**8U air-cooled server for eight GPUs**

**Who needs it**
- Data centres that train and run AI models and have no coolant supply. The server runs unattended, day and night.

**What it holds**
- One bought eight-GPU baseboard, 412 x 585 mm, 54 V, with eight 1,000 W modules.
- Two processors of up to 500 W, 24 memory modules, eight 2.5-inch drives 15 mm thick, and twelve full-height, half-length cards.
- Stock 54 V supplies: 3 kW, 73.5 x 40 x 185 mm.

**Fit**
- EIA-310 rack, 8U, 450 mm between posts. The rack's angle rails carry the weight.
- At most 60 mm ahead of the post face (door) and 1,050 mm behind it, without cords.
- At most 120 kg without processors and memory. Four people lift it, sharing the load equally.

**Power and air**
- 12 kW continuous, with 16 kW peaks under 100 ms.
- Two mains feeds, 200 to 240 V. Either one alone carries everything.
- Inlet air up to 30 °C, front to rear, warming by no more than 25 °C.
- Full load continues with one GPU cooling fan failed or out for replacement.

**Service**
- Fans that cool the GPUs, and drives, change from the front while running; supplies change from the rear. No tools.
- Processors, memory and GPUs are reached from the front with the server racked. Power may be off.
- Connecting or releasing these assemblies takes at most 100 N per hand.

**Safety**
- Moulded and sheet plastics to V-0. A protective earth point at the rear.

**Volume and cost**
- 2,000 a year.
- Enclosure and mechanical hardware at most €1,200 a server, including tooling spread over two years. Electronics, fans, supplies and slides are excluded.

---

**What 12 kW asks of an 8U box**

I start with heat. Warming air by 25 °C is allowed, but I aim for 20 °C to leave some margin: 12,000 / (1.2 x 1,005 x 20) = 0.50 m³/s. Most of that belongs to the GPUs, so they get most of the height. The host computer goes in a low tray below them. The GPU tray sits above, and a riveted shelf with foam gaskets closes the gap between the two.

The other loads are electrical and human. At 54 V, 12 kW is 222 A. At 120 kg, each of four lifters takes 294 N, so I design each handle for 300 N.

**Two trays, not one big drawer**

One chassis on slides, opened from above, would hang up to 120 kg in front of the rack. With two trays the fixed shell stays on the rack's rails. The heavier GPU tray, about 44 kg by estimate, runs on slides rated 80 kg.

Both trays open 465 mm. The rear GPU screws are 443 mm behind the post face and their modules end at 450 mm, so they come out 22 and 15 mm ahead of it. The processor sockets and memory end at 411 mm and also come clear. Pressing the slide catches lets either tray come right out.

At the back of each tray, blind connectors meet a fixed midplane. Guide pins of 8 mm enter 8.6 mm holes and reach full diameter 21 mm before the tray is home. The signal plugs start to enter only in the last 5 mm.

Pushing these plugs home by hand is uncertain, so each tray has two ejector levers whose forks work on pins in the shell. The CPU levers have 155 mm to the hand and 17.5 mm to the pin, about 9:1. At 100 N a hand, the pair gives about 1,770 N. The GPU levers double as side grips. They give 6.5:1 at the middle of the grip and 10.8:1 at its top. The same levers push the tray out about 10 mm, which clears the 8 mm overlap of the power contacts. The GPU tray's plugs push on the midplane near its upper screws, where tabs on the supply cage back it. The CPU tray's push goes into the lower screws, which pull on the midwall. Tabs and midwall are 1.2 mm sheet: their bending under the levers' full force must be worked out, and both stiffened if they yield.

**Fifteen fans in front of the GPUs**

Above the host tray there is room for two rows of three 120 mm fans, or three rows of five 80 mm fans. Six large fans cover 86,400 mm² and lose a sixth of the air when one stops. Fifteen small ones cover 96,000 mm² and lose a fifteenth, so I take those. The GPUs and these fans make about 9.4 kW, which needs 390 l/s at a 20 °C rise. That is 26 l/s a fan, against 85 l/s in free air, and the difference is there to push air through the sinks.

Each fan is a module with a guard and a folding handle. One captive thumbscrew holds the handle shut, and two claws on the handle dip 1 mm into the bay floor. The guard ends 0.4 mm under the bay roof, so the claws can't lift out. Undo the screw, fold the handle down and pull. The fan's plug is at its rear.

Each GPU has a vapour chamber with 18 heat pipes, which feed 99 aluminium fins stacked 216 mm high. The pipes carry heat up the stack.

The host tray has 60 mm fans: four in a wall and two behind the drive cages. Its eight drives stand in two stacks of four, one at each side of the ports.

**Power at the rear**

Six 3 kW supplies on each feed give 18 kW. Five would give 15 kW and miss the 16 kW peak. Six side by side would be 451 mm wide, more than the rack opening, so the twelve stand in three rows of four. The card bay is above them, with an exhaust passage between.

Two copper bars, 3 mm thick, carry 54 V from the midplane to the trays. Their narrowest path is where an 18 mm connector grips the blade: 222 / (18 x 3) = 4.1 A/mm², even if one tray took all the current. The midplane's copper, which feeds them, is still to be sized. Each power lead and converter still needs its own fuse on its board.

**Handles that must come off**

The 447 mm body leaves 1.5 mm a side between the posts, and a handle plate alone is 3 mm thick. So the four handles hang on headed studs in keyholes, locked by a sprung plunger, and come off before racking. A 2 mm doubler backs the wall at each one.

The bail is 7 mm stainless wire and stops level under two studs. The studs meet it 9.8 mm from its pivot, so a 300 N lift at 52 mm puts 300 x 52 / 9.8 / 2 = 796 N on each stud. In bending alone, the stud's 7 mm tail sees 319 MPa and the wire's legs 188 MPa. Soft 304 yields near 210 MPa, and bolt steel soft enough to rivet at roughly 300, too little for a lift: whole studs and wire must be at least 10 mm thick, and the plate, which would end 2 mm past such studs, must be longer. The thicker wire sits 1.5 mm further out; with studs longer by as much, these stresses fall to 122 and 64 MPa.

**What €1,200 buys**

The cost aim rules out an aluminium box and a set of press tools for every large panel. The shell, trays and cages are galvanised steel, mostly 1.2 mm, cut on a turret punch or laser and folded on a press brake. They need no paint. Only the visible front steel is powder coated black. The folds share an inner radius of one thickness, and most joints are flush rivets.

Tooling money goes mainly to small repeated pieces. Fan guards (30,000 a year) and slot blanks (32,000) come from progressive dies. Fan handles and drive carriers are moulded in V-0 PC-ABS. The cranked CPU levers are zinc castings. The removable cover is one exception among the large pieces: a single press stroke forms its skirts and thumb recess.

Fans, supplies, slides, connectors, the cover latch and fasteners are bought.

**Building from the back forwards**

Doublers are welded into the empty shell first. The midwall goes in with its fans, midplane and bars, then the card deck, then the supply cage with the rear panel. Slides, shelf, ears and top panels follow. Both trays are built on the bench and slid home, and their lever pins are screwed in from outside the shell. Supplies and handles go on last.

**Check against the brief**

- Rack fit: met. The body is 447 mm wide, or 447.6 mm over the heads of the lever pins, in a 450 mm opening, and the ears are 353 mm high in 8U (355.6 mm).
- Depth: met. The CPU levers stand 48 mm ahead of the posts, with 60 allowed; the supply handles end 932 mm behind, with 1,050 allowed.
- Contents: met for space. There is a place for every listed module, drive and card. The design includes no heat sinks for the processors, so cooling them at 500 W each is to be tested. Each first needs a sink, sized to the room under the shelf and the host fans' air.
- Mass: about 98 kg by estimate, without the twelve cards; to be weighed with them.
- Lifting: not met at 7 mm; to be tested at 10 mm. The stud tails, the 3 mm plate around them, the bail wire and its keeper need a proof load.
- Power: met on ratings, 18 kW from either feed. Current sharing at the peak is to be tested.
- Air rise: to be tested at 12 kW and 30 °C.
- One GPU fan failed or out: to be tested. The bays have no flaps, so air can blow back through an empty one. That loss must be worked out from the fans' curves; if the other fourteen can't cover it, each bay needs a flap.
- Live changes without tools: met for fan modules, supplies and drives in their carriers. Putting a new drive into a carrier takes four screws. That misses the brief, so sprung pins in the carrier must replace them.
- Front access: met with the power off. The trays have no inrush limit and must not be drawn live. A switch at one lever of each tray must cut the 54 V before the power contacts part; how fast it falls is to be tested.
- Hand force: to be tested with the real connectors.
- V-0 plastics: met for the moulded and sheet pieces made for this server. Bought plastic parts, and the gaskets' foam, which has no grade yet, must be ordered to V-0.
- Earth: met, with an M5 stud at the rear.
- Cost: not costed. The made pieces and hardware must be priced, with tooling spread over 4,000 servers. Galvanised sheet, shared bends and selective tooling serve it.

One more question is open. The card bay and its fans open only from above, so work there means taking the server out of the rack. These fans draw air that has cooled the GPUs, so the buyer must say whether they too must change from the front.

**Open points**

Not yet in the model that follows, and holding up release:
- Thicker handle parts, tray switches, processor sinks, the midplane's copper, board fuses and the carrier's drive pins.

design.py (build123d, millimetres) builds the pieces and their assembly, and ends with product, the parts list, where each made piece names the folder of its shop programs. Its other words: bodies: what moves as one, the first standing still; joins: how the copies of a body hold; joints: a tree, each at 0 in the pose drawn; stops: copies that meet at the end of a range; loops: pins that close a linkage; couples: gears, screws, belts and cables; cables: drawn only; order: each copy with the way it comes from, and how far; show: about six seconds of the product at work; stands: false if it is held, hung or bolted down; mounted: what a wall, door or bench holds; part_of: the larger machine; limbs: a latch, tab or flap that bends as part of its piece; yearly: how many are made in a year; spec: the ratings, loads, sizes and flows of such a product; tools: tool points with their payload. Part 1 of 3:

FILE: design.py
"""8U air-cooled rack server with eight GPUs. y = 0 is the face of the rack's posts."""
import math
from functools import cache

from build123d import *

X, Y, Z, SIDES = Vector(1, 0, 0), Vector(0, 1, 0), Vector(0, 0, 1), (1, -1)
ADD, CUT = Mode.ADD, Mode.SUBTRACT


def span(middle, size):
    return middle - size / 2, middle + size / 2


def row(count, pitch, middle=0):
    return [middle + (k - (count - 1) / 2) * pitch for k in range(count)]


def rise(pitch):
    return round(pitch * math.sin(math.radians(60)), 2)


# ---- chassis
THIN, T, HEAVY = 0.8, 1.2, 2  # sheets; every bend has an inner radius of one thickness
WIDTH, HEIGHT, DEPTH, FRONT = 447, 351, 923, 2.5
SHELL_X = WIDTH / 2 - T
INNER_X, UNDER_TOP = SHELL_X - T, HEIGHT - T
RIVET_D, RIVET_HOLE, RIVET_HEAD, CLINCH_D, BOARD_HOLE = 3, 3.1, 4.8, 4.2, 3.2
KNURL = 0.1  # by which the knurl of a clinched or pressed-in part is larger than its hole
RACK_X, EAR_X, EAR_L, EAR_H = 465.1 / 2, 482.6 / 2, 24, 353  # EIA-310
RACK_SCREW_Z, RACK_HOLE_Z, TRAY_SCREW_Z = (49.5, 81.25), (198.7, 303.5), (150, 330)
SEAMS, SKIRT, TOP_RIVET_Z, STRIP_W, GASKET_T = (543, 830), 15, 342.6, 24, 4.4
DENT, LABEL, LABEL_Y, PAD, PAD_AT, RIB = 0.6, (410, 104), 76, (48, 70), (-181, 609), (38, 6)
BEAD, BEAD_AT, STIFFENER_X, STIFFENER_Y = (8, 22), [(x, 905) for x in row(3, 89, -44)], (*row(4, 89, -10.5), 143), (848, 880, 914)
LATCH_X, LATCH_Y, LATCH, LOCK_Y, COVER_PIN_Y, REAR_TOP_Y = 197, 610, (18, 74, 16), -4, (569, 625, 744, 814), (841, 883)
LATCH_PIVOT, CRANK, CRANK_ANGLE, LATCH_OPEN, BUTTON_PIVOT, BUTTON_OPEN, KEEP_Z = (-25, -11.5), 7.5, 20, 50, (17, -12.5), 12, 333
CRANK_PIN = Vector(0, *LATCH_PIVOT) + (Y * CRANK).rotate(Axis.X, CRANK_ANGLE)  # it stands in the keep's fork, so that the lever draws the cover back
COVER_SLIDE = round(CRANK * (math.cos(math.radians(CRANK_ANGLE)) - math.cos(math.radians(CRANK_ANGLE + LATCH_OPEN))), 2)
SHELF_Z, MID_Y, REAR_Y = 88.4, 698.8, 909
# ---- lifting handles
HANDLE_Y, HANDLE_Z, PLATE, PLATE_T, PLUNGER_Z, PLUNGER_SEAT, KEEPER_T, KEEPER_L = (150, 803), 229, (114, -26, 22), 3, 25, 6.4, 1.5, 82
BAIL_D, BAIL_W, BAIL_L, BAIL_R, BAIL_STUB, BAIL_X, BAIL_HANG = 7, 100, 52, 10.5, 35, PLATE_T + 3.7, 24
STOP_D, STOP_L, STOP_TAIL = 8, 14, 7
STUDS, STUD_D, KEYHOLE, KEYHOLE_D, DOUBLER = [(y, z) for y in (-36, 36) for z in (-18, 14)], 5, 9, 9.6, (96, -37, 33)
# ---- trays, slides and ejector levers
TRAY_X, TRAY_END, BOARD_END, CPU_Z, CPU_TOP, GPU_Z, GPU_TOP = 213, 694, 690, 3, 84, 91.5, 320
RAIL_L, RAIL_AT, GUIDE_X, GUIDE_Z = 590, ((70, 36), (100, 172)), 185, (30, 125)
RAIL_H, HEAVY_RAIL_H = 27, 38  # the GPU tray runs on the taller slides
TRAVEL, RUNNER_TRAVEL, CATCH_Y, CATCH_OPEN = 310, 155, 177, 1  # a tray runs to its catches, then takes the middle members along
CAM_R, CAM_D, LEVER_FREE, LEVER_OPEN, LEVER_BORE = 17.5, 4, 34, 65, 6.2  # the claw is clear of its pin at LEVER_FREE, and the heel then ejects
FORK = [(12.5, -17), (15.4, -14.3), (8.5, -7.9), (11, 2.1), (19.3, 2.1), (18.5, 6), (4, 8), (-3, 8)]  # heel and claw about the pivot
LEVER_PIVOT, LEVER_Z, LEVER_T, RISER_X, RING_Z, LEVER_SCREW, FERRULE_D = (198.5, 10), 4.5, 5, (102, 80), 42, (72, 60.5), 5.6
GRIP_PIVOT, GRIP_Z, GRIP_FOOT, TRAY_FERRULE_D, RACK_FERRULE_D = (10, 122), (159, 311), (140, 345), 6.4, 8
# ---- front fans
FAN_X, ROW_PITCH, CAGE_X, CAGE_Y = row(5, 86), 84.6, 217.5, (-35, 94)
ROW_Z = [GPU_Z + T + k * ROW_PITCH for k in range(3)]
ROOF_Z, GRIP_X = ROW_Z[2] + ROW_PITCH, CAGE_X + 0.2
DIVIDER_X, DIVIDER_Y, CAGE_RIVET_Z = row(4, 86), (-33, 14, 60), (142, 227, 307)
GUARD_Y, GUARD_W, GUARD_H, GUARD_CUT, HONEYCOMB = -36, 83.6, 80.6, 17, (5, 6)
GUARD_TOP = ROW_PITCH - T - 0.4  # close under the bay's roof, so that the handle's claws can't lift out of the floor
FAN_HOLES = {60: 50, 80: 71.5}
FAN_Y, FAN_Z, FAN_PLUG = -19, 40.1, (14, 8.6)
PULL_T, PULL_BAR, PULL_PIVOT, PULL_BORE, PULL_SCREW_Z, PULL_OPEN = 3, 7.6, (-30.5, 6.5), 3.2, 73, 60
PULL_LEG, PULL_FRONT = (38, 40.8), [(GUARD_Y, 10), (-33.5, 3.5), (-29, 1.5), (-29, -1)]
FAN_BOARD_Y, FAN_BOARD_HOLES, ROW_INLET = 76, [(x, 4) for x in FAN_X[::2]], (140, 3)
# ---- GPUs
BEAM_Y, BEAM_H, BASE_Z, BASE_T = (113, 284, 456, 625), 10, 105.5, 3
BASE_HOLES = [(x, y) for y in BEAM_Y for x in (-195, -100, 0, 100, 195)][:-1]
GPU, GPU_AT, GPU_SCREWS = (96, 160, 9), [(x, y) for y in (198, 370) for x in row(4, 100)], [(x, y) for x in (-40, 40) for y in (-73, 73)]
CHAMBER_T, FIN, FIN_T, FIN_PITCH, FIN_COUNT = 6, (88, 132), 0.3, 2.2, 99
HUB_X, HUB_Y, HUB_PLUG_X, HUB_OUT = (132, 206), 560, 152, [(175, y) for y in (582, 604, 626)]
HUB_HOLES = [(x, y) for x in (138, 200) for y in (567, 660)]
# ---- host
MESH, COVER_MESH, PORT_COVER = (3.4, 4.6), (4.2, 5.4), (62, 49, 82)
BAY_X, BAY_W, BAY_L, BAY_Z, GUIDE, GUIDE_Y = 172, 79.6, 131.2, [12.5 + 17.5 * k for k in range(4)], (76, 3, 2.5), 74
PANEL_X, BAY_SCREWS = BAY_X - BAY_W / 2, [(x, 78) for x in (-26, 26)]
DRIVE, DRIVE_Y, SOCKET_X, SOCKET_Z = (69.85, 100.45, 15), 25.5, 4.8, 3.5  # SFF-8201; the connector lies off the middle, to SFF-8223
DRIVE_HOLES = [(x, DRIVE_Y + DRIVE[1] - y) for x in span(0, 61.72) for y in (14, 90.6)]
CARRIER_W, CARRIER_WALL, CARRIER_FLOOR, CARRIER_DECK, CARRIER_TOP, BAR_TOP = 75.4, 1.8, 1.8, 3, 16.2, 13.7
CARRIER_PIVOT, CARRIER_OPEN, TAB_ROOT, LIGHT_X, LIGHT_T, LIGHT_Z = (-33.5, -4), 50, (28, 11.4), 36.2, 1.5, ((7.5, 9.5), (11.5, 13.5))
VENT_SLOT, VENT_SLOTS = (5.4, 2), [(x, z) for x in row(6, 7, -4) for z in (6.5, 10.5)]
BAY_INLET, BAY_DATA = (0, 44), [(15, z) for z in (26.5, 61.5)]
WALL_FANS, WALL_Y, BRACKET_X, BRACKET_Y, HOST_FAN_Z, WALL, BRACKET = row(4, 63), 107, 166, 181, 50, (76, 128), (56, 33.5)
WALL_TOP, WALL_SLOT, LEAD_X, LEAD_PORT_X = 81, 10, 18, (-52, 20)
CLIPS, CLIP_X, SIDE_GUIDE_Y, SIDE_GUIDE = {"Short clip": (172, 14), "Long clip": (206, 36)}, 197, (296, 536), (204, 50, 70)
TAG_X, TAG_Z, TAG_H, TAG_T, TAG_GUIDE_Y, TAG_TAIL = 122, 52, 24, 1, 36, 100
MAIN_Z, MAIN_T, MAIN_Y, CPU_X, CPU_Y = 9, 2.4, (195, 252), (-108, 98), 340
MAIN_HOLES = [(x, y) for x in (-196, -5, 196) for y in (261, 450, 650)] + [(x, 201) for x in (-122, 122)]
DIMM_X = [x + s * (56 + 7.6 * k) for x in CPU_X for s in SIDES for k in range(6)]
BRICK, BRICK_Y, COMB, COMB_L = (36, 46, 8), 520, (40, 3, 32, 1.2, 10), 50
MAIN_FAN_AT = [(x, 204) for x in WALL_FANS] + [(s * BRACKET_X, 259) for s in SIDES]
MAIN_OUT, MAIN_DATA = [(108, 222), (-108, 222), (-30, 222)], [(x, 243) for x in (108, 78, -108, -78, 30)]  # to the two backplanes and the front ports
IO_Z, IO_T, IO_HOLES, IO_INLET, IO_DATA = 8, 1.6, [(x, y) for x in (-92, 95) for y in (28, 98)] + [(8, 28)], (-30, 92), (0, 92)
USB_X, LAN_X, VGA_X, LAMP_X, BUTTON_X, NIC_AT = -79, (-60, 66, 82.5), -34, (21.5, 30), (40, 52), (62, 88)
JACK, SKIVE_W, SKIVE_BASE, SKIVE_H, SKIVE_FIN, SKIVE_PITCH, SKIVE_COUNT = (15.8, 21, 13.4), 30, 2.5, 14, 0.5, 2.2, 14
SINK_L, SINK_HOLES, PUSH_PIN_D = 48, [(-20, 9), (20, -9)], 3
PUSH_PIN_AT = [(NIC_AT[0] + x, NIC_AT[1] + y) for x, y in SINK_HOLES]
# ---- midplane, supplies and card bay
PLANE_Y, PLANE_T, PLANE_HOLES, PLANE_OUTLET = MID_Y + 10, 3, [(x, z) for z in (24, 116) for x in (-132, -45, 45, 132)], (0, 143)
TIES, TIE_W, TIE_END = PLANE_HOLES[4:], 14, 6  # the upper screws also hold tabs of the supply cage
PLANE_DATA, PLUG_X, PLUG_Z = [(x, 143) for x in (-75, -48, 48, 75)], 95, (MAIN_Z + MAIN_T, BASE_Z + BASE_T)
BAR_NOTCH = (11, BOARD_END - 10)  # room for the bars' blades
BAR_T, BAR_X, BAR_Z, BAR_L, BAR_BOLT_X, BAR_BOLT_Z = 3, 7.5, 70, 116, 22, (-42, 0, 42)
PSU, PSU_CARD_Z, PSU_X, PSU_Z = (73.5, 185, 40), 8.5, row(4, 75.5), [T + 42 * k for k in range(3)]  # CRPS
PSU_AT, PSU_Y, PSU_TOP, PSU_HALF = [(x, z) for z in PSU_Z for x in PSU_X], REAR_Y + T - PSU[1], PSU_Z[2] + PSU[2], 150.4
GRILLE, GRILLE_X, GRILLE_Z, SQUARES = (102, 82), row(4, 104), 170, (4.8, 6)
DECK_Z, DECK_Y, DECK_RIVET_Y, SWITCH_Z, SWITCH_T = 214, (712, 904), (735, 866), 218.8, 2
REAR_FAN_X, REAR_FAN_Z, LEDGE_Z, REAR_LAN_X, EARTH_AT = row(4, 84), 280, 330, 185, (-188, 226)
BLANK_X, BLANK, BLANK_SCREW = row(16, 20.32), (18.42, 120), (9.2, 7)  # PCIe CEM
CARD_X, CARD_Y = [BLANK_X[k] + 7 for k in (1, 3, *range(4, 12), 13, 15)], REAR_Y - 89  # a card's board lies 7 off the middle of its bracket
SWITCH_AT, SWITCH_BRICK = [(-190, 765), (190, 765)], (-190, 832)  # beside the cards, clear of their 167.65 x 111.15
SWITCH_HOLES, SWITCH_INLET, SWITCH_DATA = [(x, y) for x in (-180, 20, 180) for y in (724, 878)], (0, 724), [(x, 722) for x, _ in PLANE_DATA]
CARD_FAN_AT = [(x, 735) for x in REAR_FAN_X]


# ---- where each copy stands; a fastener's z points out of its head, a clinched part's into the sheet
def at(x, y, z, up=Z):
    return Plane((x, y, z), z_dir=up).location


def both(x, spots, way=1):
    """Places on the two side walls at x, facing outward."""
    return [at(s * x, y, z, s * way * X) for s in SIDES for y, z in spots]


def level(spots, z, up=Z):
    return [at(x, y, z, up) if up != Z else Pos(x, y, z) for x, y in spots]


def upright(spots, y, up):
    return [at(x, y, z, up) for x, z in spots]


def each(units, places):
    return [unit * place for unit in units for place in places]


def fan_corners(size, middles, z, corners=((1, -1), (-1, 1))):
    return [(x + i * FAN_HOLES[size] / 2, z + k * FAN_HOLES[size] / 2) for x in middles for i, k in corners]


def stop_pin(edge, angle, d):
    """The middle of a pin that an edge of a lever meets when it has turned by angle."""
    a, b = map(Vector, edge)
    return ((a + b) / 2 + (b - a).normalized().cross(Z) * d / 2).rotate(Axis.Z, angle)


STOP, FACING = stop_pin(FORK[5:7], LEVER_OPEN, 4), Rot(90, 0, 0)
HANDLES = [Pos(s * SHELL_X, y, HANDLE_Z) * Rot(0, 0, 90 - 90 * s) for s in SIDES for y in HANDLE_Y]
RAILS = [Pos(s * TRAY_X, y, z) * Rot(0, 90 - 90 * s, 0) for y, z in RAIL_AT for s in SIDES]
MODULES = [Pos(x, 0, z) for z in ROW_Z for x in FAN_X]
BAYS = [Pos(s * BAY_X, 0, z) for s in SIDES for z in BAY_Z]
SUPPLIES = [Pos(x, REAR_Y + T, z) for x, z in PSU_AT]
FAN_BOARDS = [Pos(0, FAN_BOARD_Y, z - T + 4) for z in ROW_Z]
BACKPLANES = [Pos(s * BAY_X, BAY_L + 1.6, 0) * FACING for s in SIDES]
BOLTS, GUIDES = [(s * BAR_BOLT_X, BAR_Z + z) for s in SIDES for z in BAR_BOLT_Z], [(s * GUIDE_X, z) for z in GUIDE_Z for s in SIDES]
BRICKS = level([(x, BRICK_Y) for x in CPU_X], PLUG_Z[0]) + level([SWITCH_BRICK], SWITCH_Z + SWITCH_T)
TOP_CORNERS, MODULE_SCREWS = ((1, 1), (-1, 1)), upright(fan_corners(80, [0], FAN_Z), FAN_Y + 80, Y)
AT = {
    "Shelf rivet": both(SHELL_X, [(y, 80) for y in (93, 173, 254, 334, 490, 650)]),
    "Ear rivet": both(SHELL_X, [(13, z) for z in (56, 75, 150, 220, 310)]),
    "Top rivet": both(WIDTH / 2, [(y, TOP_RIVET_Z) for y in (35, 107, 268, 428, 522)]),
    "Keep screw": [at(SHELL_X, y, 315, X) for y in span(LATCH_Y + CRANK_PIN.Y, 14)],
    "Rear top screw": both(WIDTH / 2, [(y, TOP_RIVET_Z) for y in REAR_TOP_Y]), "Seam rivet": level([(s * 186, SEAMS[1] + 7) for s in SIDES], HEIGHT),
    "Stiffener": [Pos(x, 0, UNDER_TOP) for x in STIFFENER_X], "Stiffener rivet": level([(x, y) for x in STIFFENER_X for y in STIFFENER_Y], HEIGHT),
    "Gasket": [Pos(0, FRONT, z) for z in (UNDER_TOP, SHELF_Z - T, SHELF_Z + GASKET_T)],
    "Midwall rivet": both(SHELL_X, [(PLANE_Y, z) for z in (60, 180, 300)]) + level([(x, PLANE_Y) for x in row(5, 95)], 0, -Z),
    "Rear rivet": both(SHELL_X, [(REAR_Y + 8, z) for z in (40, 170, 300)]) + level([(s * x, REAR_Y + 8) for s in SIDES for x in (165, 205)], 0, -Z),
    "Foot rivet": level([(s * 161, y) for s in SIDES for y in (740, 818, 896)], 0, -Z),
    "Deck rivet": both(SHELL_X, [(y, DECK_Z - 10) for y in DECK_RIVET_Y]),
    "Runner rivet": each(RAILS, [at(SHELL_X - TRAY_X, y, 0, X) for y in (20, 150, 300, 510)]),
    "CPU rail rivet": each(RAILS[:2], [at(-T, y, 0, -X) for y in (70, 380, 560)]),
    "GPU rail rivet": each(RAILS[2:], [at(-T, y, 0, -X) for y in (70, 380, 560)]),
    "Latch rivet": level([(LATCH_X + s * x, LATCH_Y + y) for x, y in ((7, -44), (15, 33)) for s in SIDES], HEIGHT),
    "Cover pin": both(WIDTH / 2, [(y, TOP_RIVET_Z) for y in COVER_PIN_Y], -1),
    "Cam screw": both(SHELL_X, [(LEVER_PIVOT[1], LEVER_Z + LEVER_T / 2)]), "Grip screw": both(SHELL_X, [(GRIP_PIVOT[0], GRIP_PIVOT[1] - CAM_R)]),
    "Rack screw": upright([(s * RACK_X, z) for s in SIDES for z in RACK_SCREW_Z], -HEAVY, -Y),
    "Tray screw": upright([(s * RACK_X, z) for s in SIDES for z in TRAY_SCREW_Z], -2 * HEAVY, -Y),
    "Keeper rivet": each(HANDLES, [at(0, y, z, -X) for y in (-25, 25) for z in (-13, 13)]),
    "Handle stud": each(HANDLES, [at(PLATE_T, y, z, -X) for y, z in STUDS]),
    "Plunger": each(HANDLES, [at(PLATE_T, 0, PLUNGER_Z, X)]), "Bail stop": each(HANDLES, [at(0, y, (BAIL_D + STOP_D) / 2, -X) for y in span(0, BAIL_W)]),
    "Guide pin": upright(GUIDES, MID_Y, -Y), "Guide pin nut": upright(GUIDES, MID_Y + T, Y),
    "Card fan screw": upright(fan_corners(80, REAR_FAN_X, REAR_FAN_Z), MID_Y + T, Y),
    "Midplane standoff": upright(PLANE_HOLES, MID_Y, Y), "Midplane screw": upright(PLANE_HOLES[:4], PLANE_Y, Y) + upright(TIES, PLANE_Y + T, Y),
    "Bar washer": upright(BOLTS, PLANE_Y, Y), "Bar bolt": upright(BOLTS, PLANE_Y + 1, Y), "Bar nut": upright(BOLTS, PLANE_Y - PLANE_T - BAR_T, -Y),
    "Earth stud": upright([EARTH_AT], REAR_Y, Y), "Earth washer": upright([EARTH_AT], REAR_Y + T, Y), "Earth nut": upright([EARTH_AT], REAR_Y + T + 1, Y),
    "Switch standoff": level(SWITCH_HOLES, DECK_Z - T), "Switch board screw": level(SWITCH_HOLES, SWITCH_Z + SWITCH_T),
    "Blank screw": level([(x + BLANK_SCREW[0], REAR_Y + BLANK_SCREW[1]) for x in BLANK_X], LEDGE_Z + THIN),
    "Row rivet": both(CAGE_X, [(y, z - 8) for z in ROW_Z[1:] for y in (-8, 45)] + [(y, ROOF_Z - 8) for y in (-27, 45)]),
    "Roof rivet": level([(x + 8, y) for x in DIVIDER_X for y in (-11, 45)], ROOF_Z),
    "Cage rivet": upright([(s * 203, z) for s in SIDES for z in CAGE_RIVET_Z], CAGE_Y[1] + T, Y),
    "Grip rivet": both(CAGE_X, [GRIP_PIVOT]), "Grip stop": both(CAGE_X - T, [(GRIP_PIVOT[0] + STOP.Y, GRIP_PIVOT[1] - STOP.X)]),
    "Fan board standoff": each(FAN_BOARDS, level(FAN_BOARD_HOLES, -4)), "Fan board screw": each(FAN_BOARDS, level(FAN_BOARD_HOLES, 1.6)),
    "Baseboard standoff": level(BASE_HOLES, BASE_Z - 4), "Baseboard screw": level(BASE_HOLES, PLUG_Z[1]),
    "Hub standoff": level(HUB_HOLES, GPU_Z), "Hub screw": level(HUB_HOLES, PLUG_Z[1]),
    "GPU screw": each(level(GPU_AT, PLUG_Z[1] + GPU[2] + CHAMBER_T), level(GPU_SCREWS, 0)),
    "GPU fan screw": each(MODULES, MODULE_SCREWS),
    "Handle rivet": each(MODULES, both(GUARD_W / 2 - THIN, [PULL_PIVOT], -1)),
    "Fan thumbscrew": each(MODULES, [at(0, GUARD_Y - PULL_T, PULL_SCREW_Z, -Y)]),
    "Bay rivet": both(TRAY_X, [(24, 27), (24, 58), (121, 58)]), "Front rivet": both(PANEL_X - T, [(24, 27), (24, 58)], -1),
    "Floor rivet": level([(s * x, y) for s in SIDES for x, y in ((45, 9), (110, 127), (110, 163), (146, 209), (186, 209))], CPU_Z, -Z),
    "Port cover screw": upright([(s * 26, 76) for s in SIDES], -T, -Y), "Side guide screw": both(TRAY_X, [(y, 77) for y in (SIDE_GUIDE_Y[0] + 10, SIDE_GUIDE_Y[1] - 10)]),
    "Clip rivet": both(TRAY_X + T, [(y, 74) for y, _ in CLIPS.values()]), "Side guide": [Pos(0, sum(SIDE_GUIDE_Y) / 2, 0) * Rot(0, 0, 90 - 90 * s) for s in SIDES],
    "Rear guard": [Pos(s * BRACKET_X, BRACKET_Y + BRACKET[0], 0) for s in SIDES], "Push pin": level(PUSH_PIN_AT, IO_Z + IO_T),
    "Rear guard screw": upright(fan_corners(60, span(0, -2 * BRACKET_X), HOST_FAN_Z, TOP_CORNERS), BRACKET_Y + BRACKET[0] + T, Y),
    "Host fan screw": upright(fan_corners(60, WALL_FANS, HOST_FAN_Z, TOP_CORNERS), WALL_Y - T, -Y) + upright(fan_corners(60, span(0, -2 * BRACKET_X), HOST_FAN_Z, TOP_CORNERS), BRACKET_Y - T, -Y),
    "Lever rivet": level([(s * LEVER_PIVOT[0], LEVER_PIVOT[1]) for s in SIDES], CPU_Z + T),
    "Lever stop": level([(s * (LEVER_PIVOT[0] + STOP.X), LEVER_PIVOT[1] + STOP.Y) for s in SIDES], CPU_Z),
    "Lever screw": upright([(s * LEVER_SCREW[0], LEVER_SCREW[1]) for s in SIDES], -5, -Y),
    "Motherboard standoff": level(MAIN_HOLES, CPU_Z), "Motherboard screw": level(MAIN_HOLES, PLUG_Z[0]),
    "IO standoff": level(IO_HOLES, CPU_Z), "IO board screw": level(IO_HOLES, IO_Z + IO_T),
    "Backplane screw": each(BACKPLANES, level(BAY_SCREWS, 0, -Z)),
    "Handle plate": HANDLES, "Bail keeper": HANDLES, "Doubler": HANDLES, "Bail": each(HANDLES, [Pos(BAIL_X, 0, 0) * Rot(0, -BAIL_HANG, 0)]),
    "Supply": SUPPLIES, "Supply latch": SUPPLIES, "Supply handle": SUPPLIES,

    "Seam strip": [Pos(0, y, UNDER_TOP) * Rot(0, 0, turn) for y, turn in zip(SEAMS, (180, 0))], "Card fan": [Pos(x, MID_Y - 56, REAR_FAN_Z) for x in REAR_FAN_X],
    "Bus bar": [Pos(0, PLANE_Y - PLANE_T, BAR_Z) * Rot(0, 90 - 90 * s, 0) for s in SIDES],
    "Signal receptacle": [Pos(s * PLUG_X, PLANE_Y - PLANE_T - 12, z - 2) for z in PLUG_Z for s in SIDES],
    "Signal plug": [Pos(s * PLUG_X, BOARD_END, z) for z in PLUG_Z for s in SIDES], "Bar clip": [Pos(s * BAR_X, BOARD_END, z) for z in PLUG_Z for s in SIDES],
    "Supply socket": [Pos(x, PLANE_Y + 14, z + PSU_CARD_Z - 4.5) * Rot(0, 0, 180) for x, z in PSU_AT],
    "Supply divider": [Pos(x, 0, 0) for x in row(3, PSU_X[1] - PSU_X[0])], "Supply shelf": [Pos(0, 0, z) for z in PSU_Z[1:]],
    "Rear grille": [Pos(x, REAR_Y + T, GRILLE_Z) for x in GRILLE_X], "Slot blank": [Pos(x, REAR_Y, LEDGE_Z) for x in BLANK_X],
    "Card slot": [Pos(x, CARD_Y, SWITCH_Z + SWITCH_T) for x in CARD_X], "Switch chip": level(SWITCH_AT, SWITCH_Z + SWITCH_T), "Bus converter": BRICKS,
    "Comb sink": each(BRICKS, [Pos(0, 0, BRICK[2])]) + level(SWITCH_AT, SWITCH_Z + SWITCH_T + 3),
    "Fan shelf": [Pos(0, 0, z) for z in ROW_Z[1:]], "Fan divider": [Pos(x, 0, 0) for x in DIVIDER_X], "Cross beam": [Pos(0, y, GPU_Z + T) for y in BEAM_Y],
    "Fan board": FAN_BOARDS, "Fan socket": each(FAN_BOARDS, [Pos(x + FAN_PLUG[0], -10, 1.6) for x in FAN_X]),
    "GPU module": level(GPU_AT, PLUG_Z[1]), "Vapour chamber": level(GPU_AT, PLUG_Z[1] + GPU[2]), "GPU fins": level(GPU_AT, PLUG_Z[1] + GPU[2] + CHAMBER_T),
    "Fan guard": MODULES, "Fan handle": MODULES, "GPU fan": each(MODULES, [Pos(0, FAN_Y, FAN_Z)]),
    "Trim": [Pos(s * x, y, 0) for x, y in ((TRAY_X + 4.3, -4.4), (PANEL_X - 5.5, -1)) for s in SIDES], "Drive cage": [Pos(s * BAY_X, 0, 0) for s in SIDES], "Fan bracket": [Pos(s * BRACKET_X, BRACKET_Y, 0) for s in SIDES],
    "Long fan": [Pos(x, WALL_Y, HOST_FAN_Z) for x in WALL_FANS], "Short fan": [Pos(s * BRACKET_X, BRACKET_Y, HOST_FAN_Z) for s in SIDES],
    "Memory slot": [Pos(x, CPU_Y, PLUG_Z[0]) for x in DIMM_X], "CPU socket": [Pos(x, CPU_Y, PLUG_Z[0]) for x in CPU_X], "Socket cap": [Pos(x, CPU_Y, PLUG_Z[0] + 5) for x in CPU_X],
    "Network jack": [Pos(x, 0, IO_Z + IO_T) for x in LAN_X], "Button": [Pos(x, 0, IO_Z + IO_T) for x in BUTTON_X], "Status lamp": [Pos(x, 0, IO_Z + IO_T) for x in LAMP_X],
    "Backplane": BACKPLANES, "Drive socket": each(BAYS, [Pos(SOCKET_X, BAY_L - 10, CARRIER_FLOOR + SOCKET_Z - 2.7)]),
    "Carrier": BAYS, "Carrier lever": BAYS, "Release tab": BAYS, "Light guide": BAYS, "Drive": each(BAYS, [Pos(0, 0, CARRIER_FLOOR)]),
    "Carrier pin": each(BAYS, level([CARRIER_PIVOT], CARRIER_TOP + 0.2)), "Drive screw": each(BAYS, level(DRIVE_HOLES, 0, -Z)),
}
AT |= {f"{name} {part}": AT[name] for name in ("Rack screw", "Tray screw", "Lever screw", "Fan thumbscrew") for part in ("ferrule", "cap")}
AT |= {name: places for part in ("Outer rail", "Middle rail", "Inner rail", "Rail catch", "Rail release") for name, places in ((part, RAILS[:2]), (f"Heavy {part.lower()}", RAILS[2:]))}
AT |= {"Rack screw knob": AT["Rack screw"], "Plunger body": AT["Plunger"], "Push pin spring": AT["Push pin"]}
AT |= {name: [Pos(0, y, 0) * Rot(0, 0, 90 - 90 * s) for s in SIDES] for name, (y, _) in CLIPS.items()}


# ---- features, used inside a BuildPart
PLANES = {X: Plane.YZ, Y: Plane.XZ, Z: Plane.XY}


def block(x, y, z, mode=ADD):
    with Locations(Pos(*(sum(side) / 2 for side in (x, y, z)))):
        Box(*(abs(b - a) for a, b in (x, y, z)), mode=mode)


def blocks(boxes, mode=ADD):
    add([Solid.make_box(*(abs(b - a) for a, b in box), Plane([min(side) for side in box])) for box in boxes], mode=mode)


def mirrored(*boxes):
    return [((s * x[0], s * x[1]), y, z) for s in SIDES for x, y, z in boxes]


def rod(d, ends, places=(Pos(),), mode=ADD):
    with Locations(*(place * Pos(0, 0, sum(ends) / 2) for place in places)):
        Cylinder(d / 2, abs(ends[1] - ends[0]), mode=mode)


def turned(profile, places=(Pos(),), mode=ADD):
    """A body of revolution about z, from its (diameter, z) corners."""
    with BuildSketch(Plane.XZ) as half:
        Polygon([(d / 2, z) for d, z in profile], align=None)
    body = revolve(half.sketch, Axis.Z, mode=Mode.PRIVATE)
    add([place * body for place in places], mode=mode)


def push(sketch, axis, ends, mode=ADD, taper=0):
    """Extrudes a sketch that lies in (x, y), (x, z) or (y, z) between two places on the third axis."""
    return extrude(Pos(axis * ends[0]) * (PLANES[axis] * sketch), abs(ends[1] - ends[0]), axis * (1 if ends[1] > ends[0] else -1), taper=taper, mode=mode)


def prism(axis, points, ends, mode=ADD, radius=0, taper=0):
    with BuildSketch() as outline:
        Polygon(points, align=None)
        if radius:
            fillet(outline.vertices(), radius)
    return push(outline.sketch, axis, ends, mode, taper)


def corners(u, v):
    return [(u[0], v[0]), (u[1], v[0]), (u[1], v[1]), (u[0], v[1])]


def folded(axis, points, ends, t=T, side=1):
    """Bent sheet: points follow one face, the metal lies to their left; side -1 mirrors it."""
    points = [Vector(side * u, v) for u, v in points][::side]
    left = [Z.cross((b - a).normalized()) for a, b in zip(points, points[1:])]
    inner = [p + (a + b) * t / (1 + a.dot(b)) for p, a, b in zip(points, left[:1] + left, left + left[-1:])]
    outside = [a.cross(b).Z > 0 for a, b in zip(left, left[1:])]
    with BuildSketch() as section:
        Polygon(points + inner[::-1], align=None)
        for a, b, out in zip(points[1:], inner[1:], outside):
            for corner, radius in sorted(((a, t + t * out), (b, 2 * t - t * out)), key=lambda c: c[1]):
                fillet(section.vertices().sort_by_distance(corner)[0], radius)
    push(section.sketch, axis, ends)


def channel(half, back, edge, ends):
    """A U along y: its back at one height, its edges at another."""
    points = [(-half, edge), (-half, back), (half, back), (half, edge)]
    folded(Y, points if edge > back else points[::-1], ends)


def holes(d, *names, of=Pos(), reach=(-4, 4)):
    """Holes for the named fasteners."""
    rod(d, reach, [of.inverse() * place for name in names for place in AT[name]], CUT)


def countersinks(*names, of=Pos(), hole=RIVET_HOLE, head=RIVET_HEAD):
    turned([(0, 0), (head, 0), (hole, (hole - head) / 2), (hole, -PLATE_T), (0, -PLATE_T)], [of.inverse() * place for name in names for place in AT[name]], CUT)


def collars(places, t=T, high=1.1, d=3):
    """Extruded and tapped holes; each place lies on the face from which the collar stands."""
    rod(d + t, (0, high), places)
    rod(d, (-t, high), places, CUT)


def tapped(screws, of=Pos(), through=T, d=3):
    """Collars for screws, which first pass through so much of another piece."""
    collars([of.inverse() * place * Pos(0, 0, -through - T) * Rot(180, 0, 0) for place in screws], d=d)


def vents(outline, spots, ends):
    """Many like openings through a wall that faces y."""
    add([Solid.extrude(Face(Wire.make_polygon([(x + u, ends[0] - 1, z + v) for u, v in outline])), Y * (ends[1] - ends[0] + 2)) for x, z in spots], mode=CUT)


def hexagon(flats):
    return [(flats / math.sqrt(3) * math.sin(k * math.pi / 3), flats / math.sqrt(3) * math.cos(k * math.pi / 3)) for k in range(6)]


def honeycomb(mesh, half, z, ends, keep=()):
    """Hexagons whose middles lie within x = +-half and z, outside the rectangles in keep."""
    flats, pitch = mesh
    count = int(half / pitch) + 1
    spots = [((i + k % 2 / 2) * pitch, z[0] + k * rise(pitch)) for k in range(int((z[1] - z[0]) / rise(pitch)) + 1) for i in range(-count, count)]
    vents(hexagon(flats), [(u, v) for u, v in spots if abs(u) <= half and not any(min(a) < u < max(a) and min(b) < v < max(b) for a, b in keep)], ends)


def squares(x, z, columns, rows, ends):
    vents(corners(span(0, SQUARES[0]), span(0, SQUARES[0])), [(u, v) for middle in x for u in row(columns, SQUARES[1], middle) for high in z for v in row(rows, SQUARES[1], high)], ends)


def dents(size, spots, radius):
    """Shallow embosses in a top panel."""
    with BuildSketch() as field:
        with Locations(spots):
            RectangleRounded(size[0] + 2 * DENT, size[1] + 2 * DENT, radius + DENT)
    push(field.sketch, Z, (UNDER_TOP, UNDER_TOP - DENT), taper=45)
    push(field.sketch, Z, (HEIGHT, HEIGHT - DENT), CUT, taper=45)


def keyholes(places):
    with BuildSketch() as keyhole:
        with Locations((0, -KEYHOLE / 2)):
            SlotCenterToCenter(KEYHOLE, STUD_D + 0.4, rotation=90)
        with Locations((0, -KEYHOLE)):
            Circle(KEYHOLE_D / 2)
    punch = push(keyhole.sketch, X, (-4, 1), Mode.PRIVATE)
    add(each(each(places, [Pos(0, y, z) for y, z in STUDS]), [punch]), mode=CUT)
    rod(4.4, (-4, 1), each(places, [at(0, 0, PLUNGER_Z, X)]), CUT)


def cross_recess(z, size):
    blocks([(span(0, size), span(0, size / 4), (z - size / 2, z)), (span(0, size / 4), span(0, size), (z - size / 2, z))], CUT)


# ---- chassis
def make_shell():
    with BuildPart() as shell:
        channel(SHELL_X, 0, UNDER_TOP - 1.4, (FRONT, DEPTH))
        for y in COVER_PIN_Y:  # J-slots for the cover's pins
            end = y + COVER_SLIDE + 2
            blocks(mirrored(((INNER_X, SHELL_X), (y - 2.1, end), span(TOP_RIVET_Z, 4.4)), ((INNER_X, SHELL_X), (end - 4.4, end), (TOP_RIVET_Z, HEIGHT))), CUT)
        countersinks("Shelf rivet", "Ear rivet", "Keep screw", "Midwall rivet", "Rear rivet", "Foot rivet", "Deck rivet", "Runner rivet")
        holes(RIVET_HOLE, "Top rivet")
        tapped(AT["Rear top screw"])
        tapped(AT["Cam screw"] + AT["Grip screw"], through=0, d=5)
        keyholes(HANDLES)
    return shell.part


def make_doubler():  # spreads a handle's load inside the wall
    with BuildPart() as doubler:
        prism(X, corners(span(0, DOUBLER[0]), DOUBLER[1:]), (-T, -T - HEAVY), radius=4)
        keyholes([Pos()])
    return doubler.part


def make_shelf():
    with BuildPart() as shelf:
        channel(INNER_X, SHELF_Z, 73, (EAR_L + 8, BAR_NOTCH[1]))
        block(span(0, 2 * TRAY_X), (FRONT, EAR_L + 8), (SHELF_Z - T, SHELF_Z))  # a gasket on each face of this tongue shuts the slot between the trays
        holes(RIVET_HOLE, "Shelf rivet")
    return shelf.part


def make_ear(side):
    with BuildPart() as ear:
        heel = INNER_X - HEAVY
        folded(Z, [(heel, EAR_L), (heel, -HEAVY), (EAR_X, -HEAVY)], (0, EAR_H), HEAVY, side)
        blocks([((0, side * (heel + 3 * HEAVY)), (-HEAVY, EAR_L), z) for z in ((0, 14), (CPU_TOP, 137), (347, EAR_H))], CUT)  # room for the levers and the top
        fillet(ear.edges().filter_by(Axis.Y).group_by(Axis.X)[-1 if side > 0 else 0], 3)
        holes(RIVET_HOLE, "Ear rivet")
        holes(RACK_FERRULE_D, "Rack screw")
        holes(4, "Tray screw", reach=(-5, 0))
        rod(6, (-4, 4), upright([(side * RACK_X, z) for z in RACK_HOLE_Z], 0, Y), CUT)
    return ear.part


def make_front_top():
    with BuildPart() as top:
        channel(WIDTH / 2, HEIGHT, HEIGHT - SKIRT, (FRONT, SEAMS[0] - 0.5))
        countersinks("Top rivet")
        dents(LABEL, [(0, LABEL_Y)], 2)
    return top.part


def make_gasket():  # conductive fabric over foam
    with BuildPart() as gasket:
        block(span(0, 426), (1, 8), (-GASKET_T, 0))
    return gasket.part


def make_cover_pressing(spare=0):
    with BuildPart() as cover:
        channel(WIDTH / 2, HEIGHT, HEIGHT - SKIRT - spare, (SEAMS[0] + 0.5 - spare, SEAMS[1] - COVER_SLIDE + spare))
        ribs = [(PAD_AT[0], y) for y in row(6, 10, PAD_AT[1])]
        for size, radius, spots, face, step in ((PAD, 7, [PAD_AT], HEIGHT, -1), (RIB, 2.5, ribs, HEIGHT - 1, 0.8)):  # the thumb's recess, then its ribs
            for mode, z in sorted(((ADD, face - T * (step < 0)), (CUT, face - T * (step > 0))), key=lambda side: side[0] == CUT):
                grow = 0 if z == face else -math.copysign(T * math.tan(math.pi / 8), step)
                with BuildSketch() as field:
                    with Locations(spots):
                        RectangleRounded(size[0] + 2 * grow, size[1] + 2 * grow, radius + grow)
                push(field.sketch, Z, (z, z + step), mode, taper=45)
    return cover.part


def make_cover():
    with BuildPart() as cover:
        add(make_cover_pressing())
        block(span(LATCH_X, LATCH[0] + 0.4), span(LATCH_Y, LATCH[1] + 0.4), (UNDER_TOP, HEIGHT), CUT)
        rod(4, (-2, 1), [Pos(0, SEAMS[0] + 6, HEIGHT)], CUT)
        countersinks("Latch rivet")
        holes(4, "Cover pin")
    return cover.part


def make_rear_top():
    with BuildPart() as top:
        channel(WIDTH / 2, HEIGHT, HEIGHT - SKIRT, (SEAMS[1] + 0.5, DEPTH - 2 * T))
        folded(X, [(DEPTH, LEDGE_Z + 0.5), (DEPTH, HEIGHT), (DEPTH - 10, HEIGHT)], span(0, 436))
        countersinks("Seam rivet", "Stiffener rivet", "Rear top screw")
        dents(BEAD, BEAD_AT, 2)
    return top.part


def make_stiffener():  # under the rear top, where it keeps the cards in their slots
    with BuildPart() as stiffener:
        folded(Y, [(5, 0), (-8, 0), (-8, -11)], (STIFFENER_Y[0] - 5, STIFFENER_Y[-1] + 5))
        holes(RIVET_HOLE, "Stiffener rivet", of=AT["Stiffener"][0])
    return stiffener.part


def make_seam_strip():  # a ledge for the cover at each seam
    with BuildPart() as strip:
        prism(Z, corners(span(0, 420), span(0, STRIP_W)), (-T, 0), radius=2)
        holes(RIVET_HOLE, "Seam rivet", of=AT["Seam strip"][1])
    return strip.part


def make_latch_keep():  # a fork for the latch's crank pin
    with BuildPart() as keep:
        y, fork, top = LATCH_Y + CRANK_PIN.Y, span(LATCH_X, T), HEIGHT - 3.4
        folded(Y, [(INNER_X, 308), (INNER_X, KEEP_Z), (LATCH_X + 7, KEEP_Z)], span(y, 28))
        folded(Y, [(LATCH_X + 7, KEEP_Z), (fork[1], KEEP_Z), (fork[1], top)], span(y, 10))
        prism(X, [(y + u, z) for u, z in symmetric([(1.6, HEIGHT + CRANK_PIN.Z - 2), (1.6, top - 0.8), (2.4, top)])], fork, CUT)
        tapped(AT["Keep screw"])
    return keep.part


def make_handle_plate():
    with BuildPart() as plate:
        half, low, high = PLATE[0] / 2, *PLATE[1:]
        prism(X, symmetric([(half, low), (half, high), (16, high), (8, PLUNGER_Z + 7)]), (0, PLATE_T), radius=5)
        countersinks("Keeper rivet", of=HANDLES[0])
        countersinks("Bail stop", of=HANDLES[0], hole=STOP_TAIL, head=STOP_TAIL + 1.6)
        holes(STUD_D, "Handle stud", of=HANDLES[0])
        holes(PLUNGER_SEAT, "Plunger", of=HANDLES[0])
    return plate.part


def make_bail_keeper():
    with BuildPart() as keeper:
        foot, crown, under, over = PLATE_T + KEEPER_T, BAIL_X + BAIL_D / 2 + 0.2 + KEEPER_T, -BAIL_D / 2 - 0.3 - KEEPER_T, BAIL_D / 2 + KEEPER_T
        folded(Y, [(foot, -19), (foot, under), (crown, under), (crown, over), (foot, over), (foot, 19)], span(0, KEEPER_L), KEEPER_T)
        holes(RIVET_HOLE, "Keeper rivet", of=HANDLES[0], reach=(-6, 0))
    return keeper.part


def make_bail_stop(blank=False):
    """A shouldered stud, whose tail is riveted flush behind the plate."""
    with BuildPart() as stud:
        tail = [(0, 0.2), (STOP_TAIL, 0.2)] if blank else [(0, 0), (STOP_TAIL + 1.6, 0), (STOP_TAIL, -0.8)]
        turned([*tail, (STOP_TAIL, -PLATE_T), (STOP_D, -PLATE_T), (STOP_D, -PLATE_T - STOP_L), (0, -PLATE_T - STOP_L)])
        chamfer(stud.edges().sort_by(Axis.Z)[0], 0.5)
    return stud.part


def make_bail():
    with BuildPart() as bail:
        with BuildLine() as path:
            half = BAIL_W / 2
            FilletPolyline([(0, y, z) for y, z in ((BAIL_STUB - half, 0), (-half, 0), (-half, -BAIL_L), (half, -BAIL_L), (half, 0), (half - BAIL_STUB, 0))], radius=BAIL_R)
        with BuildSketch(Plane((0, BAIL_STUB - half, 0), z_dir=Y)):
            Circle(BAIL_D / 2)
        sweep(path=path.wire())
    return bail.part


# ---- middle and rear
def make_midwall():
    with BuildPart() as wall:
        back, through = MID_Y + 18, (MID_Y, MID_Y + T)
        folded(Z, [(-INNER_X, back), (-INNER_X, MID_Y), (INNER_X, MID_Y), (INNER_X, back)], (3 * T, 347))
        folded(X, [(MID_Y, 10), (MID_Y, T), (back, T)], span(0, 432))  # carries the floor
        plugs = [(span(PLUG_X, 64), through, (z - 3.5, z + 17.5)) for z in PLUG_Z]
        air = [(x, through, z) for x, z in (((52, 160), (42, 100)), ((170, 212), (42, 113)), ((75, 212), (138, 208)), ((0, 67), (138, 208)))]
        blocks(mirrored(((0, 33), through, (8, 132)), *plugs, *air) + [(span(HUB_PLUG_X, 30), *plugs[1][1:])], CUT)
        rod(77, (-1, 2), upright([(x, REAR_FAN_Z) for x in REAR_FAN_X], MID_Y, Y), CUT)
        holes(RIVET_HOLE, "Midwall rivet")
        holes(5.2, "Guide pin", "Card fan screw")
        holes(CLINCH_D, "Midplane standoff")
    return wall.part


def make_bus_bar():
    with BuildPart() as bar:
        folded(Z, [(BAR_BOLT_X + 8, 0), (BAR_X - BAR_T / 2, 0), (BAR_X - BAR_T / 2, -24)], span(0, BAR_L), BAR_T)
        rod(4.3, (-4, 1), upright([(BAR_BOLT_X, z) for z in BAR_BOLT_Z], 0, Y), CUT)
    return bar.part


def latch_windows(x):
    blocks([(x, (REAR_Y - 13, REAR_Y - 6), span(z + PSU[2] / 2, 9)) for z in PSU_Z], CUT)


def make_supply_cage():
    with BuildPart() as cage:
        side, roof = PSU_HALF + T, PSU_TOP + 2 * T
        folded(Y, [(170, 2 * T), (side, 2 * T), (side, roof), (-side, roof), (-side, 2 * T), (-170, 2 * T)], (PSU_Y, REAR_Y))
        for x, z in TIES:  # these tabs back the midplane against the push of the trays' plugs
            folded(X, [(PSU_Y, roof), (PLANE_Y, roof), (PLANE_Y, z - TIE_END)], span(x, TIE_W))
        rod(3.6, (-1, 2), upright(TIES, PLANE_Y, Y), CUT)
        latch_windows((PSU_HALF, side))
        holes(RIVET_HOLE, "Foot rivet")
    return cage.part

def make_supply_divider():
    with BuildPart() as divider:
        block(span(0, T), (PSU_Y, REAR_Y), (T, PSU_TOP + T))
        blocks([(span(0, T), (PSU_Y, PSU_Y + 92), span(z - T / 2, T + 0.2)) for z in PSU_Z[1:]], CUT)
        latch_windows(span(0, T))
    return divider.part


def make_supply_shelf():
    with BuildPart() as shelf:
        block((-PSU_HALF, PSU_HALF), (PSU_Y, REAR_Y), (-T, 0))
        blocks([(span(x, T + 0.2), (PSU_Y + 92, REAR_Y), (-T, 0)) for x in row(3, PSU_X[1] - PSU_X[0])], CUT)
    return shelf.part


def make_rear_panel():
    with BuildPart() as panel:
        through = (REAR_Y, REAR_Y + T)
        folded(Z, [(-INNER_X, DEPTH), (-INNER_X, REAR_Y), (INNER_X, REAR_Y), (INNER_X, DEPTH)], (3 * T, LEDGE_Z - 2 * T))
        folded(X, [(DEPTH - 1.5, LEDGE_Z), (REAR_Y, LEDGE_Z), (REAR_Y, LEDGE_Z - 10)], span(0, 432))
        for s in SIDES:  # these feet carry the floor beside the supplies
            folded(X, [(REAR_Y, 10), (REAR_Y, T), (DEPTH, T)], (s * 156, s * 216))
        blocks([((-PSU_HALF, PSU_HALF), through, (0, PSU_TOP + T)), (span(REAR_LAN_X, JACK[0] + 0.6), through, span(SWITCH_Z + SWITCH_T + JACK[2] / 2, JACK[2] + 0.6))]
               + [(span(x, GRILLE[0] - 6), through, span(GRILLE_Z, GRILLE[1] - 6)) for x in GRILLE_X] + [(span(x, 14), through, (230, 319)) for x in BLANK_X], CUT)
        holes(RIVET_HOLE, "Rear rivet")
        holes(5, "Earth stud")
        tapped(AT["Blank screw"], through=THIN)
        squares((-188, 188), (52, 100, 262, 298), 8, 6, through)
    return panel.part


def make_rear_grille():
    with BuildPart() as grille:
        block(span(0, GRILLE[0]), (0, T), span(0, GRILLE[1]))
        squares([0], [0], 16, 12, (0, T))
    return grille.part


def make_slot_blank():
    with BuildPart() as blank:
        half = BLANK[0] / 2
        prism(Y, [(-half, -2 * THIN), (-half, -112), (-5.1, -115), (-5.1, -BLANK[1]), (5.1, -BLANK[1]), (5.1, -115), (half, -112), (half, -2 * THIN)], (-THIN, 0))
        folded(X, [(11.4, THIN), (-THIN, THIN), (-THIN, -5)], (-6, half), THIN)
        block((0, 13), (2.5, 11.4), (0, THIN))
        rod(3.4, (-1, 2), level([BLANK_SCREW], 0), CUT)
        squares([0], [-55], 2, 14, (-THIN, 0))
    return blank.part


def make_deck():
    with BuildPart() as deck:
        folded(X, [(DECK_Y[1], DECK_Z - 9), (DECK_Y[1], DECK_Z), (DECK_Y[0], DECK_Z), (DECK_Y[0], DECK_Z - 9)], span(0, 430))
        for y in DECK_RIVET_Y:
            channel(INNER_X, DECK_Z, DECK_Z - 17, span(y, 26))
        holes(RIVET_HOLE, "Deck rivet")
        holes(CLINCH_D, "Switch standoff")
    return deck.part


# ---- GPU tray
def guide_tabs(floor, z):
    """Two tabs at a tray's rear, whose holes take the guide pins."""
    for s in SIDES:
        folded(X, [(BOARD_END - 10, floor), (TRAY_END, floor), (TRAY_END, z + 10)], span(s * GUIDE_X, 30))
    rod(8.6, (-2, 1), upright([(s * GUIDE_X, z) for s in SIDES], TRAY_END, Y), CUT)


def claw_slots(z):
    blocks([(span(x + s * sum(PULL_LEG) / 2, 4.4), (PULL_FRONT[-1][0] - 0.2, -22.5), (z - T, z)) for x in FAN_X for s in SIDES], CUT)


def make_gpu_tray():
    with BuildPart() as tray:
        channel(TRAY_X, GPU_Z, GPU_TOP, (CAGE_Y[1] + 2 * T, TRAY_END - 2 * T))
        for s in SIDES:
            folded(Z, [(196, CAGE_Y[1]), (TRAY_X, CAGE_Y[1]), (TRAY_X, CAGE_Y[1] + 10)], (GPU_Z + 35, GPU_TOP), side=s)
        guide_tabs(GPU_Z, GUIDE_Z[1])
        block(span(0, 2 * BAR_NOTCH[0]), (BAR_NOTCH[1], TRAY_END), (GPU_Z, GPU_Z + T), CUT)
        countersinks("Cage rivet", "GPU rail rivet")
        holes(CLINCH_D, "Hub standoff")
    return tray.part


def make_cross_beam():  # carries the baseboard from wall to wall
    with BuildPart() as beam:
        folded(X, [(12, 0), (12, BEAM_H), (-12, BEAM_H), (-12, 0)], span(0, 420))
        holes(CLINCH_D, "Baseboard standoff", of=Pos(0, BEAM_Y[0], GPU_Z + T))
    return beam.part


def make_fan_cage():
    with BuildPart() as cage:
        channel(CAGE_X, GPU_Z, ROOF_Z, (CAGE_Y[0], CAGE_Y[1] - 2 * T))
        for s in SIDES:
            for z in CAGE_RIVET_Z:
                folded(Z, [(CAGE_X, CAGE_Y[1] - 10), (CAGE_X, CAGE_Y[1]), (196, CAGE_Y[1])], span(z, 26), side=s)
        claw_slots(ROW_Z[0])
        blocks([(span(x, T + 0.2), span(DIVIDER_Y[1], 40.4), (GPU_Z, ROW_Z[0])) for x in DIVIDER_X], CUT)
        countersinks("Row rivet")
        holes(RIVET_HOLE, "Cage rivet")
        holes(4, "Grip rivet", "Grip stop")
        holes(CLINCH_D, "Fan board standoff")
    return cage.part


def make_fan_roof():
    with BuildPart() as roof:
        channel(CAGE_X - T, ROOF_Z, ROOF_Z - 14, (CAGE_Y[0], CAGE_Y[1] - 3))
        holes(RIVET_HOLE, "Row rivet")
        countersinks("Roof rivet")
    return roof.part


def make_fan_shelf():
    with BuildPart() as shelf:
        channel(CAGE_X - T, 0, -14, (-17, CAGE_Y[1] - 3))
        blocks([(span(0, 2 * CAGE_X - 6 * T), (-20, -17), (-T, 0)), (span(0, 2 * CAGE_X - 2 * T - 0.4), (CAGE_Y[0], -19), (-T, 0))])
        claw_slots(0)
        blocks([(span(x, T + 0.2), (DIVIDER_Y[1], CAGE_Y[1]), (-T, 0)) for x in DIVIDER_X], CUT)
        holes(RIVET_HOLE, "Row rivet", of=Pos(0, 0, ROW_Z[1]))
        holes(CLINCH_D, "Fan board standoff", of=Pos(0, 0, ROW_Z[1]))
    return shelf.part


def make_fan_divider():
    with BuildPart() as divider:
        front, middle, back = DIVIDER_Y
        folded(Y, [(14, ROOF_Z - T), (-T / 2, ROOF_Z - T), (-T / 2, ROW_Z[0])], (front, back))
        block((-T, 14), (front, FAN_Y), (ROOF_Z - 3 * T, ROOF_Z), CUT)  # the flange begins behind the guards
        block(span(0, T), span(middle, 40), (GPU_Z, ROW_Z[0]))
        blocks([(span(0, T), (front, middle), span(z - T / 2, T + 0.2)) for z in ROW_Z[1:]], CUT)
        holes(RIVET_HOLE, "Roof rivet", of=Pos(DIVIDER_X[0], 0, 0))
    return divider.part


def make_grip(side):
    """A long ejector lever at the GPU tray's side."""
    with BuildPart() as grip:
        (y, z), front, back, edge = GRIP_PIVOT, CAGE_Y[0], -HEAVY, EAR_X - 0.8
        nose = [(y + v, z - u) for u, v in FORK[1:]] + [(y + 3, z + 8), (back - 2 * HEAVY, z + 12)]
        bend, (low, high) = front + 2 * HEAVY, GRIP_Z
        upper = [(back - 2 * HEAVY, GRIP_FOOT[1]), (-12, GRIP_FOOT[1]), (-19, high + 13), (-24, high + 7), (bend, high + 5)]
        lower = [(bend, low - 3), (front, low - 7), (front, z - 2), (front + 2, z - 6), (-8, z - 25)]
        prism(X, nose + upper + lower, (side * GRIP_X, side * (GRIP_X + HEAVY)))
        folded(Z, [(GRIP_X, -20), (GRIP_X, front), (edge, front)], GRIP_Z, HEAVY, side)
        folded(Z, [(edge, back), (GRIP_X, back), (GRIP_X, -20)], GRIP_FOOT, HEAVY, side)
        prism(Y, [(side * (edge - 14), low), (side * edge, low), (side * edge, low + 14)], (front, front + HEAVY), CUT)
        tips = [e for e in grip.edges().filter_by(Axis.Y) if side * e.center().X > edge - 15]
        fillet([e for e in tips if e.center().Y < bend], 7)
        fillet([e for e in tips if e.center().Y > bend], 3)
        holes(LEVER_BORE, "Grip rivet")
        holes(TRAY_FERRULE_D, "Tray screw")
        rod(6, (-5, 0), upright([(side * RACK_X, z) for z in RACK_HOLE_Z], 0, Y), CUT)
    return grip.part


def make_fan_guard():
    with BuildPart() as guard:
        half, face, lip = GUARD_W / 2, (GUARD_Y, GUARD_Y + THIN), FAN_Y - 2 * THIN
        folded(Z, [(-half, lip), (-half, GUARD_Y), (half, GUARD_Y), (half, lip)], (0, GUARD_TOP), THIN)
        for x, z in fan_corners(80, [0], FAN_Z):
            folded(Z, [(half, lip - 3), (half, FAN_Y), (31, FAN_Y)], span(z, 8.6), THIN, 1 if x > 0 else -1)
        blocks(mirrored(((PULL_LEG[0] - 0.6, half), (GUARD_Y, GUARD_Y + 2 * THIN), (0, GUARD_CUT))), CUT)  # the handle's legs pass here
        rod(2, (-1, 1), both(half - THIN / 2, [PULL_PIVOT]), CUT)
        collars([at(0, face[1], PULL_SCREW_Z, Y)] + upright(fan_corners(80, [0], FAN_Z), FAN_Y - THIN, -Y), THIN, 1)
        honeycomb(HONEYCOMB, 33.5, (5, 74), face, [(span(0, 14), (PULL_SCREW_Z - 7, GUARD_H))])
    return guard.part


def make_fan_handle():
    with BuildPart() as handle:
        half, front = GUARD_W / 2 - 0.5, GUARD_Y - PULL_T
        with BuildSketch() as rim:
            Polygon(corners((-half, half), (GUARD_CUT - 1, GUARD_H)), align=None)
            fillet(rim.vertices().group_by(Axis.Y)[-1], 8)
            with Locations((0, 0)):
                RectangleRounded(2 * (half - PULL_BAR), 2 * (GUARD_H - PULL_BAR), 3, mode=CUT)
            with Locations((0, PULL_SCREW_Z)):
                Circle(5.6)
                Circle(FERRULE_D / 2, mode=CUT)
            with Locations([(s * (half - PULL_BAR / 2), z) for s in SIDES for z in row(7, 7.4, 44)] + [(s * x, GUARD_H - PULL_BAR / 2) for s in SIDES for x in (13, 20, 27)]):
                Circle(1.5, mode=CUT)
        push(rim.sketch, Y, (GUARD_Y, front))
        for s in SIDES:  # a leg with its claw for the bay's floor; its top edge is the stop
            (a, b), tail = PULL_LEG, -23
            outline = prism(X, [(front, GUARD_CUT - 1), *PULL_FRONT, (-26.5, -0.95), (tail, 9), (tail, 15.7), (GUARD_Y, GUARD_CUT - 1)], (s * a, s * b), Mode.PRIVATE)
            add(outline & prism(Z, [(s * a, front), (s * b, front), (s * b, GUARD_Y), (s * (b - 0.15), tail), (s * (a + 0.15), tail), (s * a, GUARD_Y)], (-2, 20), Mode.PRIVATE))
        rod(PULL_BORE, (-4, 4), both(PULL_LEG[0], [PULL_PIVOT]), CUT)
    return handle.part


def make_gpu_fins():
    with BuildPart() as fins:
        with BuildSketch() as section:
            Polygon(corners(span(0, FIN[0]), (0, (FIN_COUNT - 1) * FIN_PITCH + FIN_T)), align=None)
            with Locations([(0, (k + 0.5) * FIN_PITCH + FIN_T / 2) for k in range(FIN_COUNT - 1)]):
                Rectangle(FIN[0] - 2 * FIN_T, FIN_PITCH - FIN_T, mode=CUT)
        push(section.sketch, Y, span(0, FIN[1]))
    return fins.part
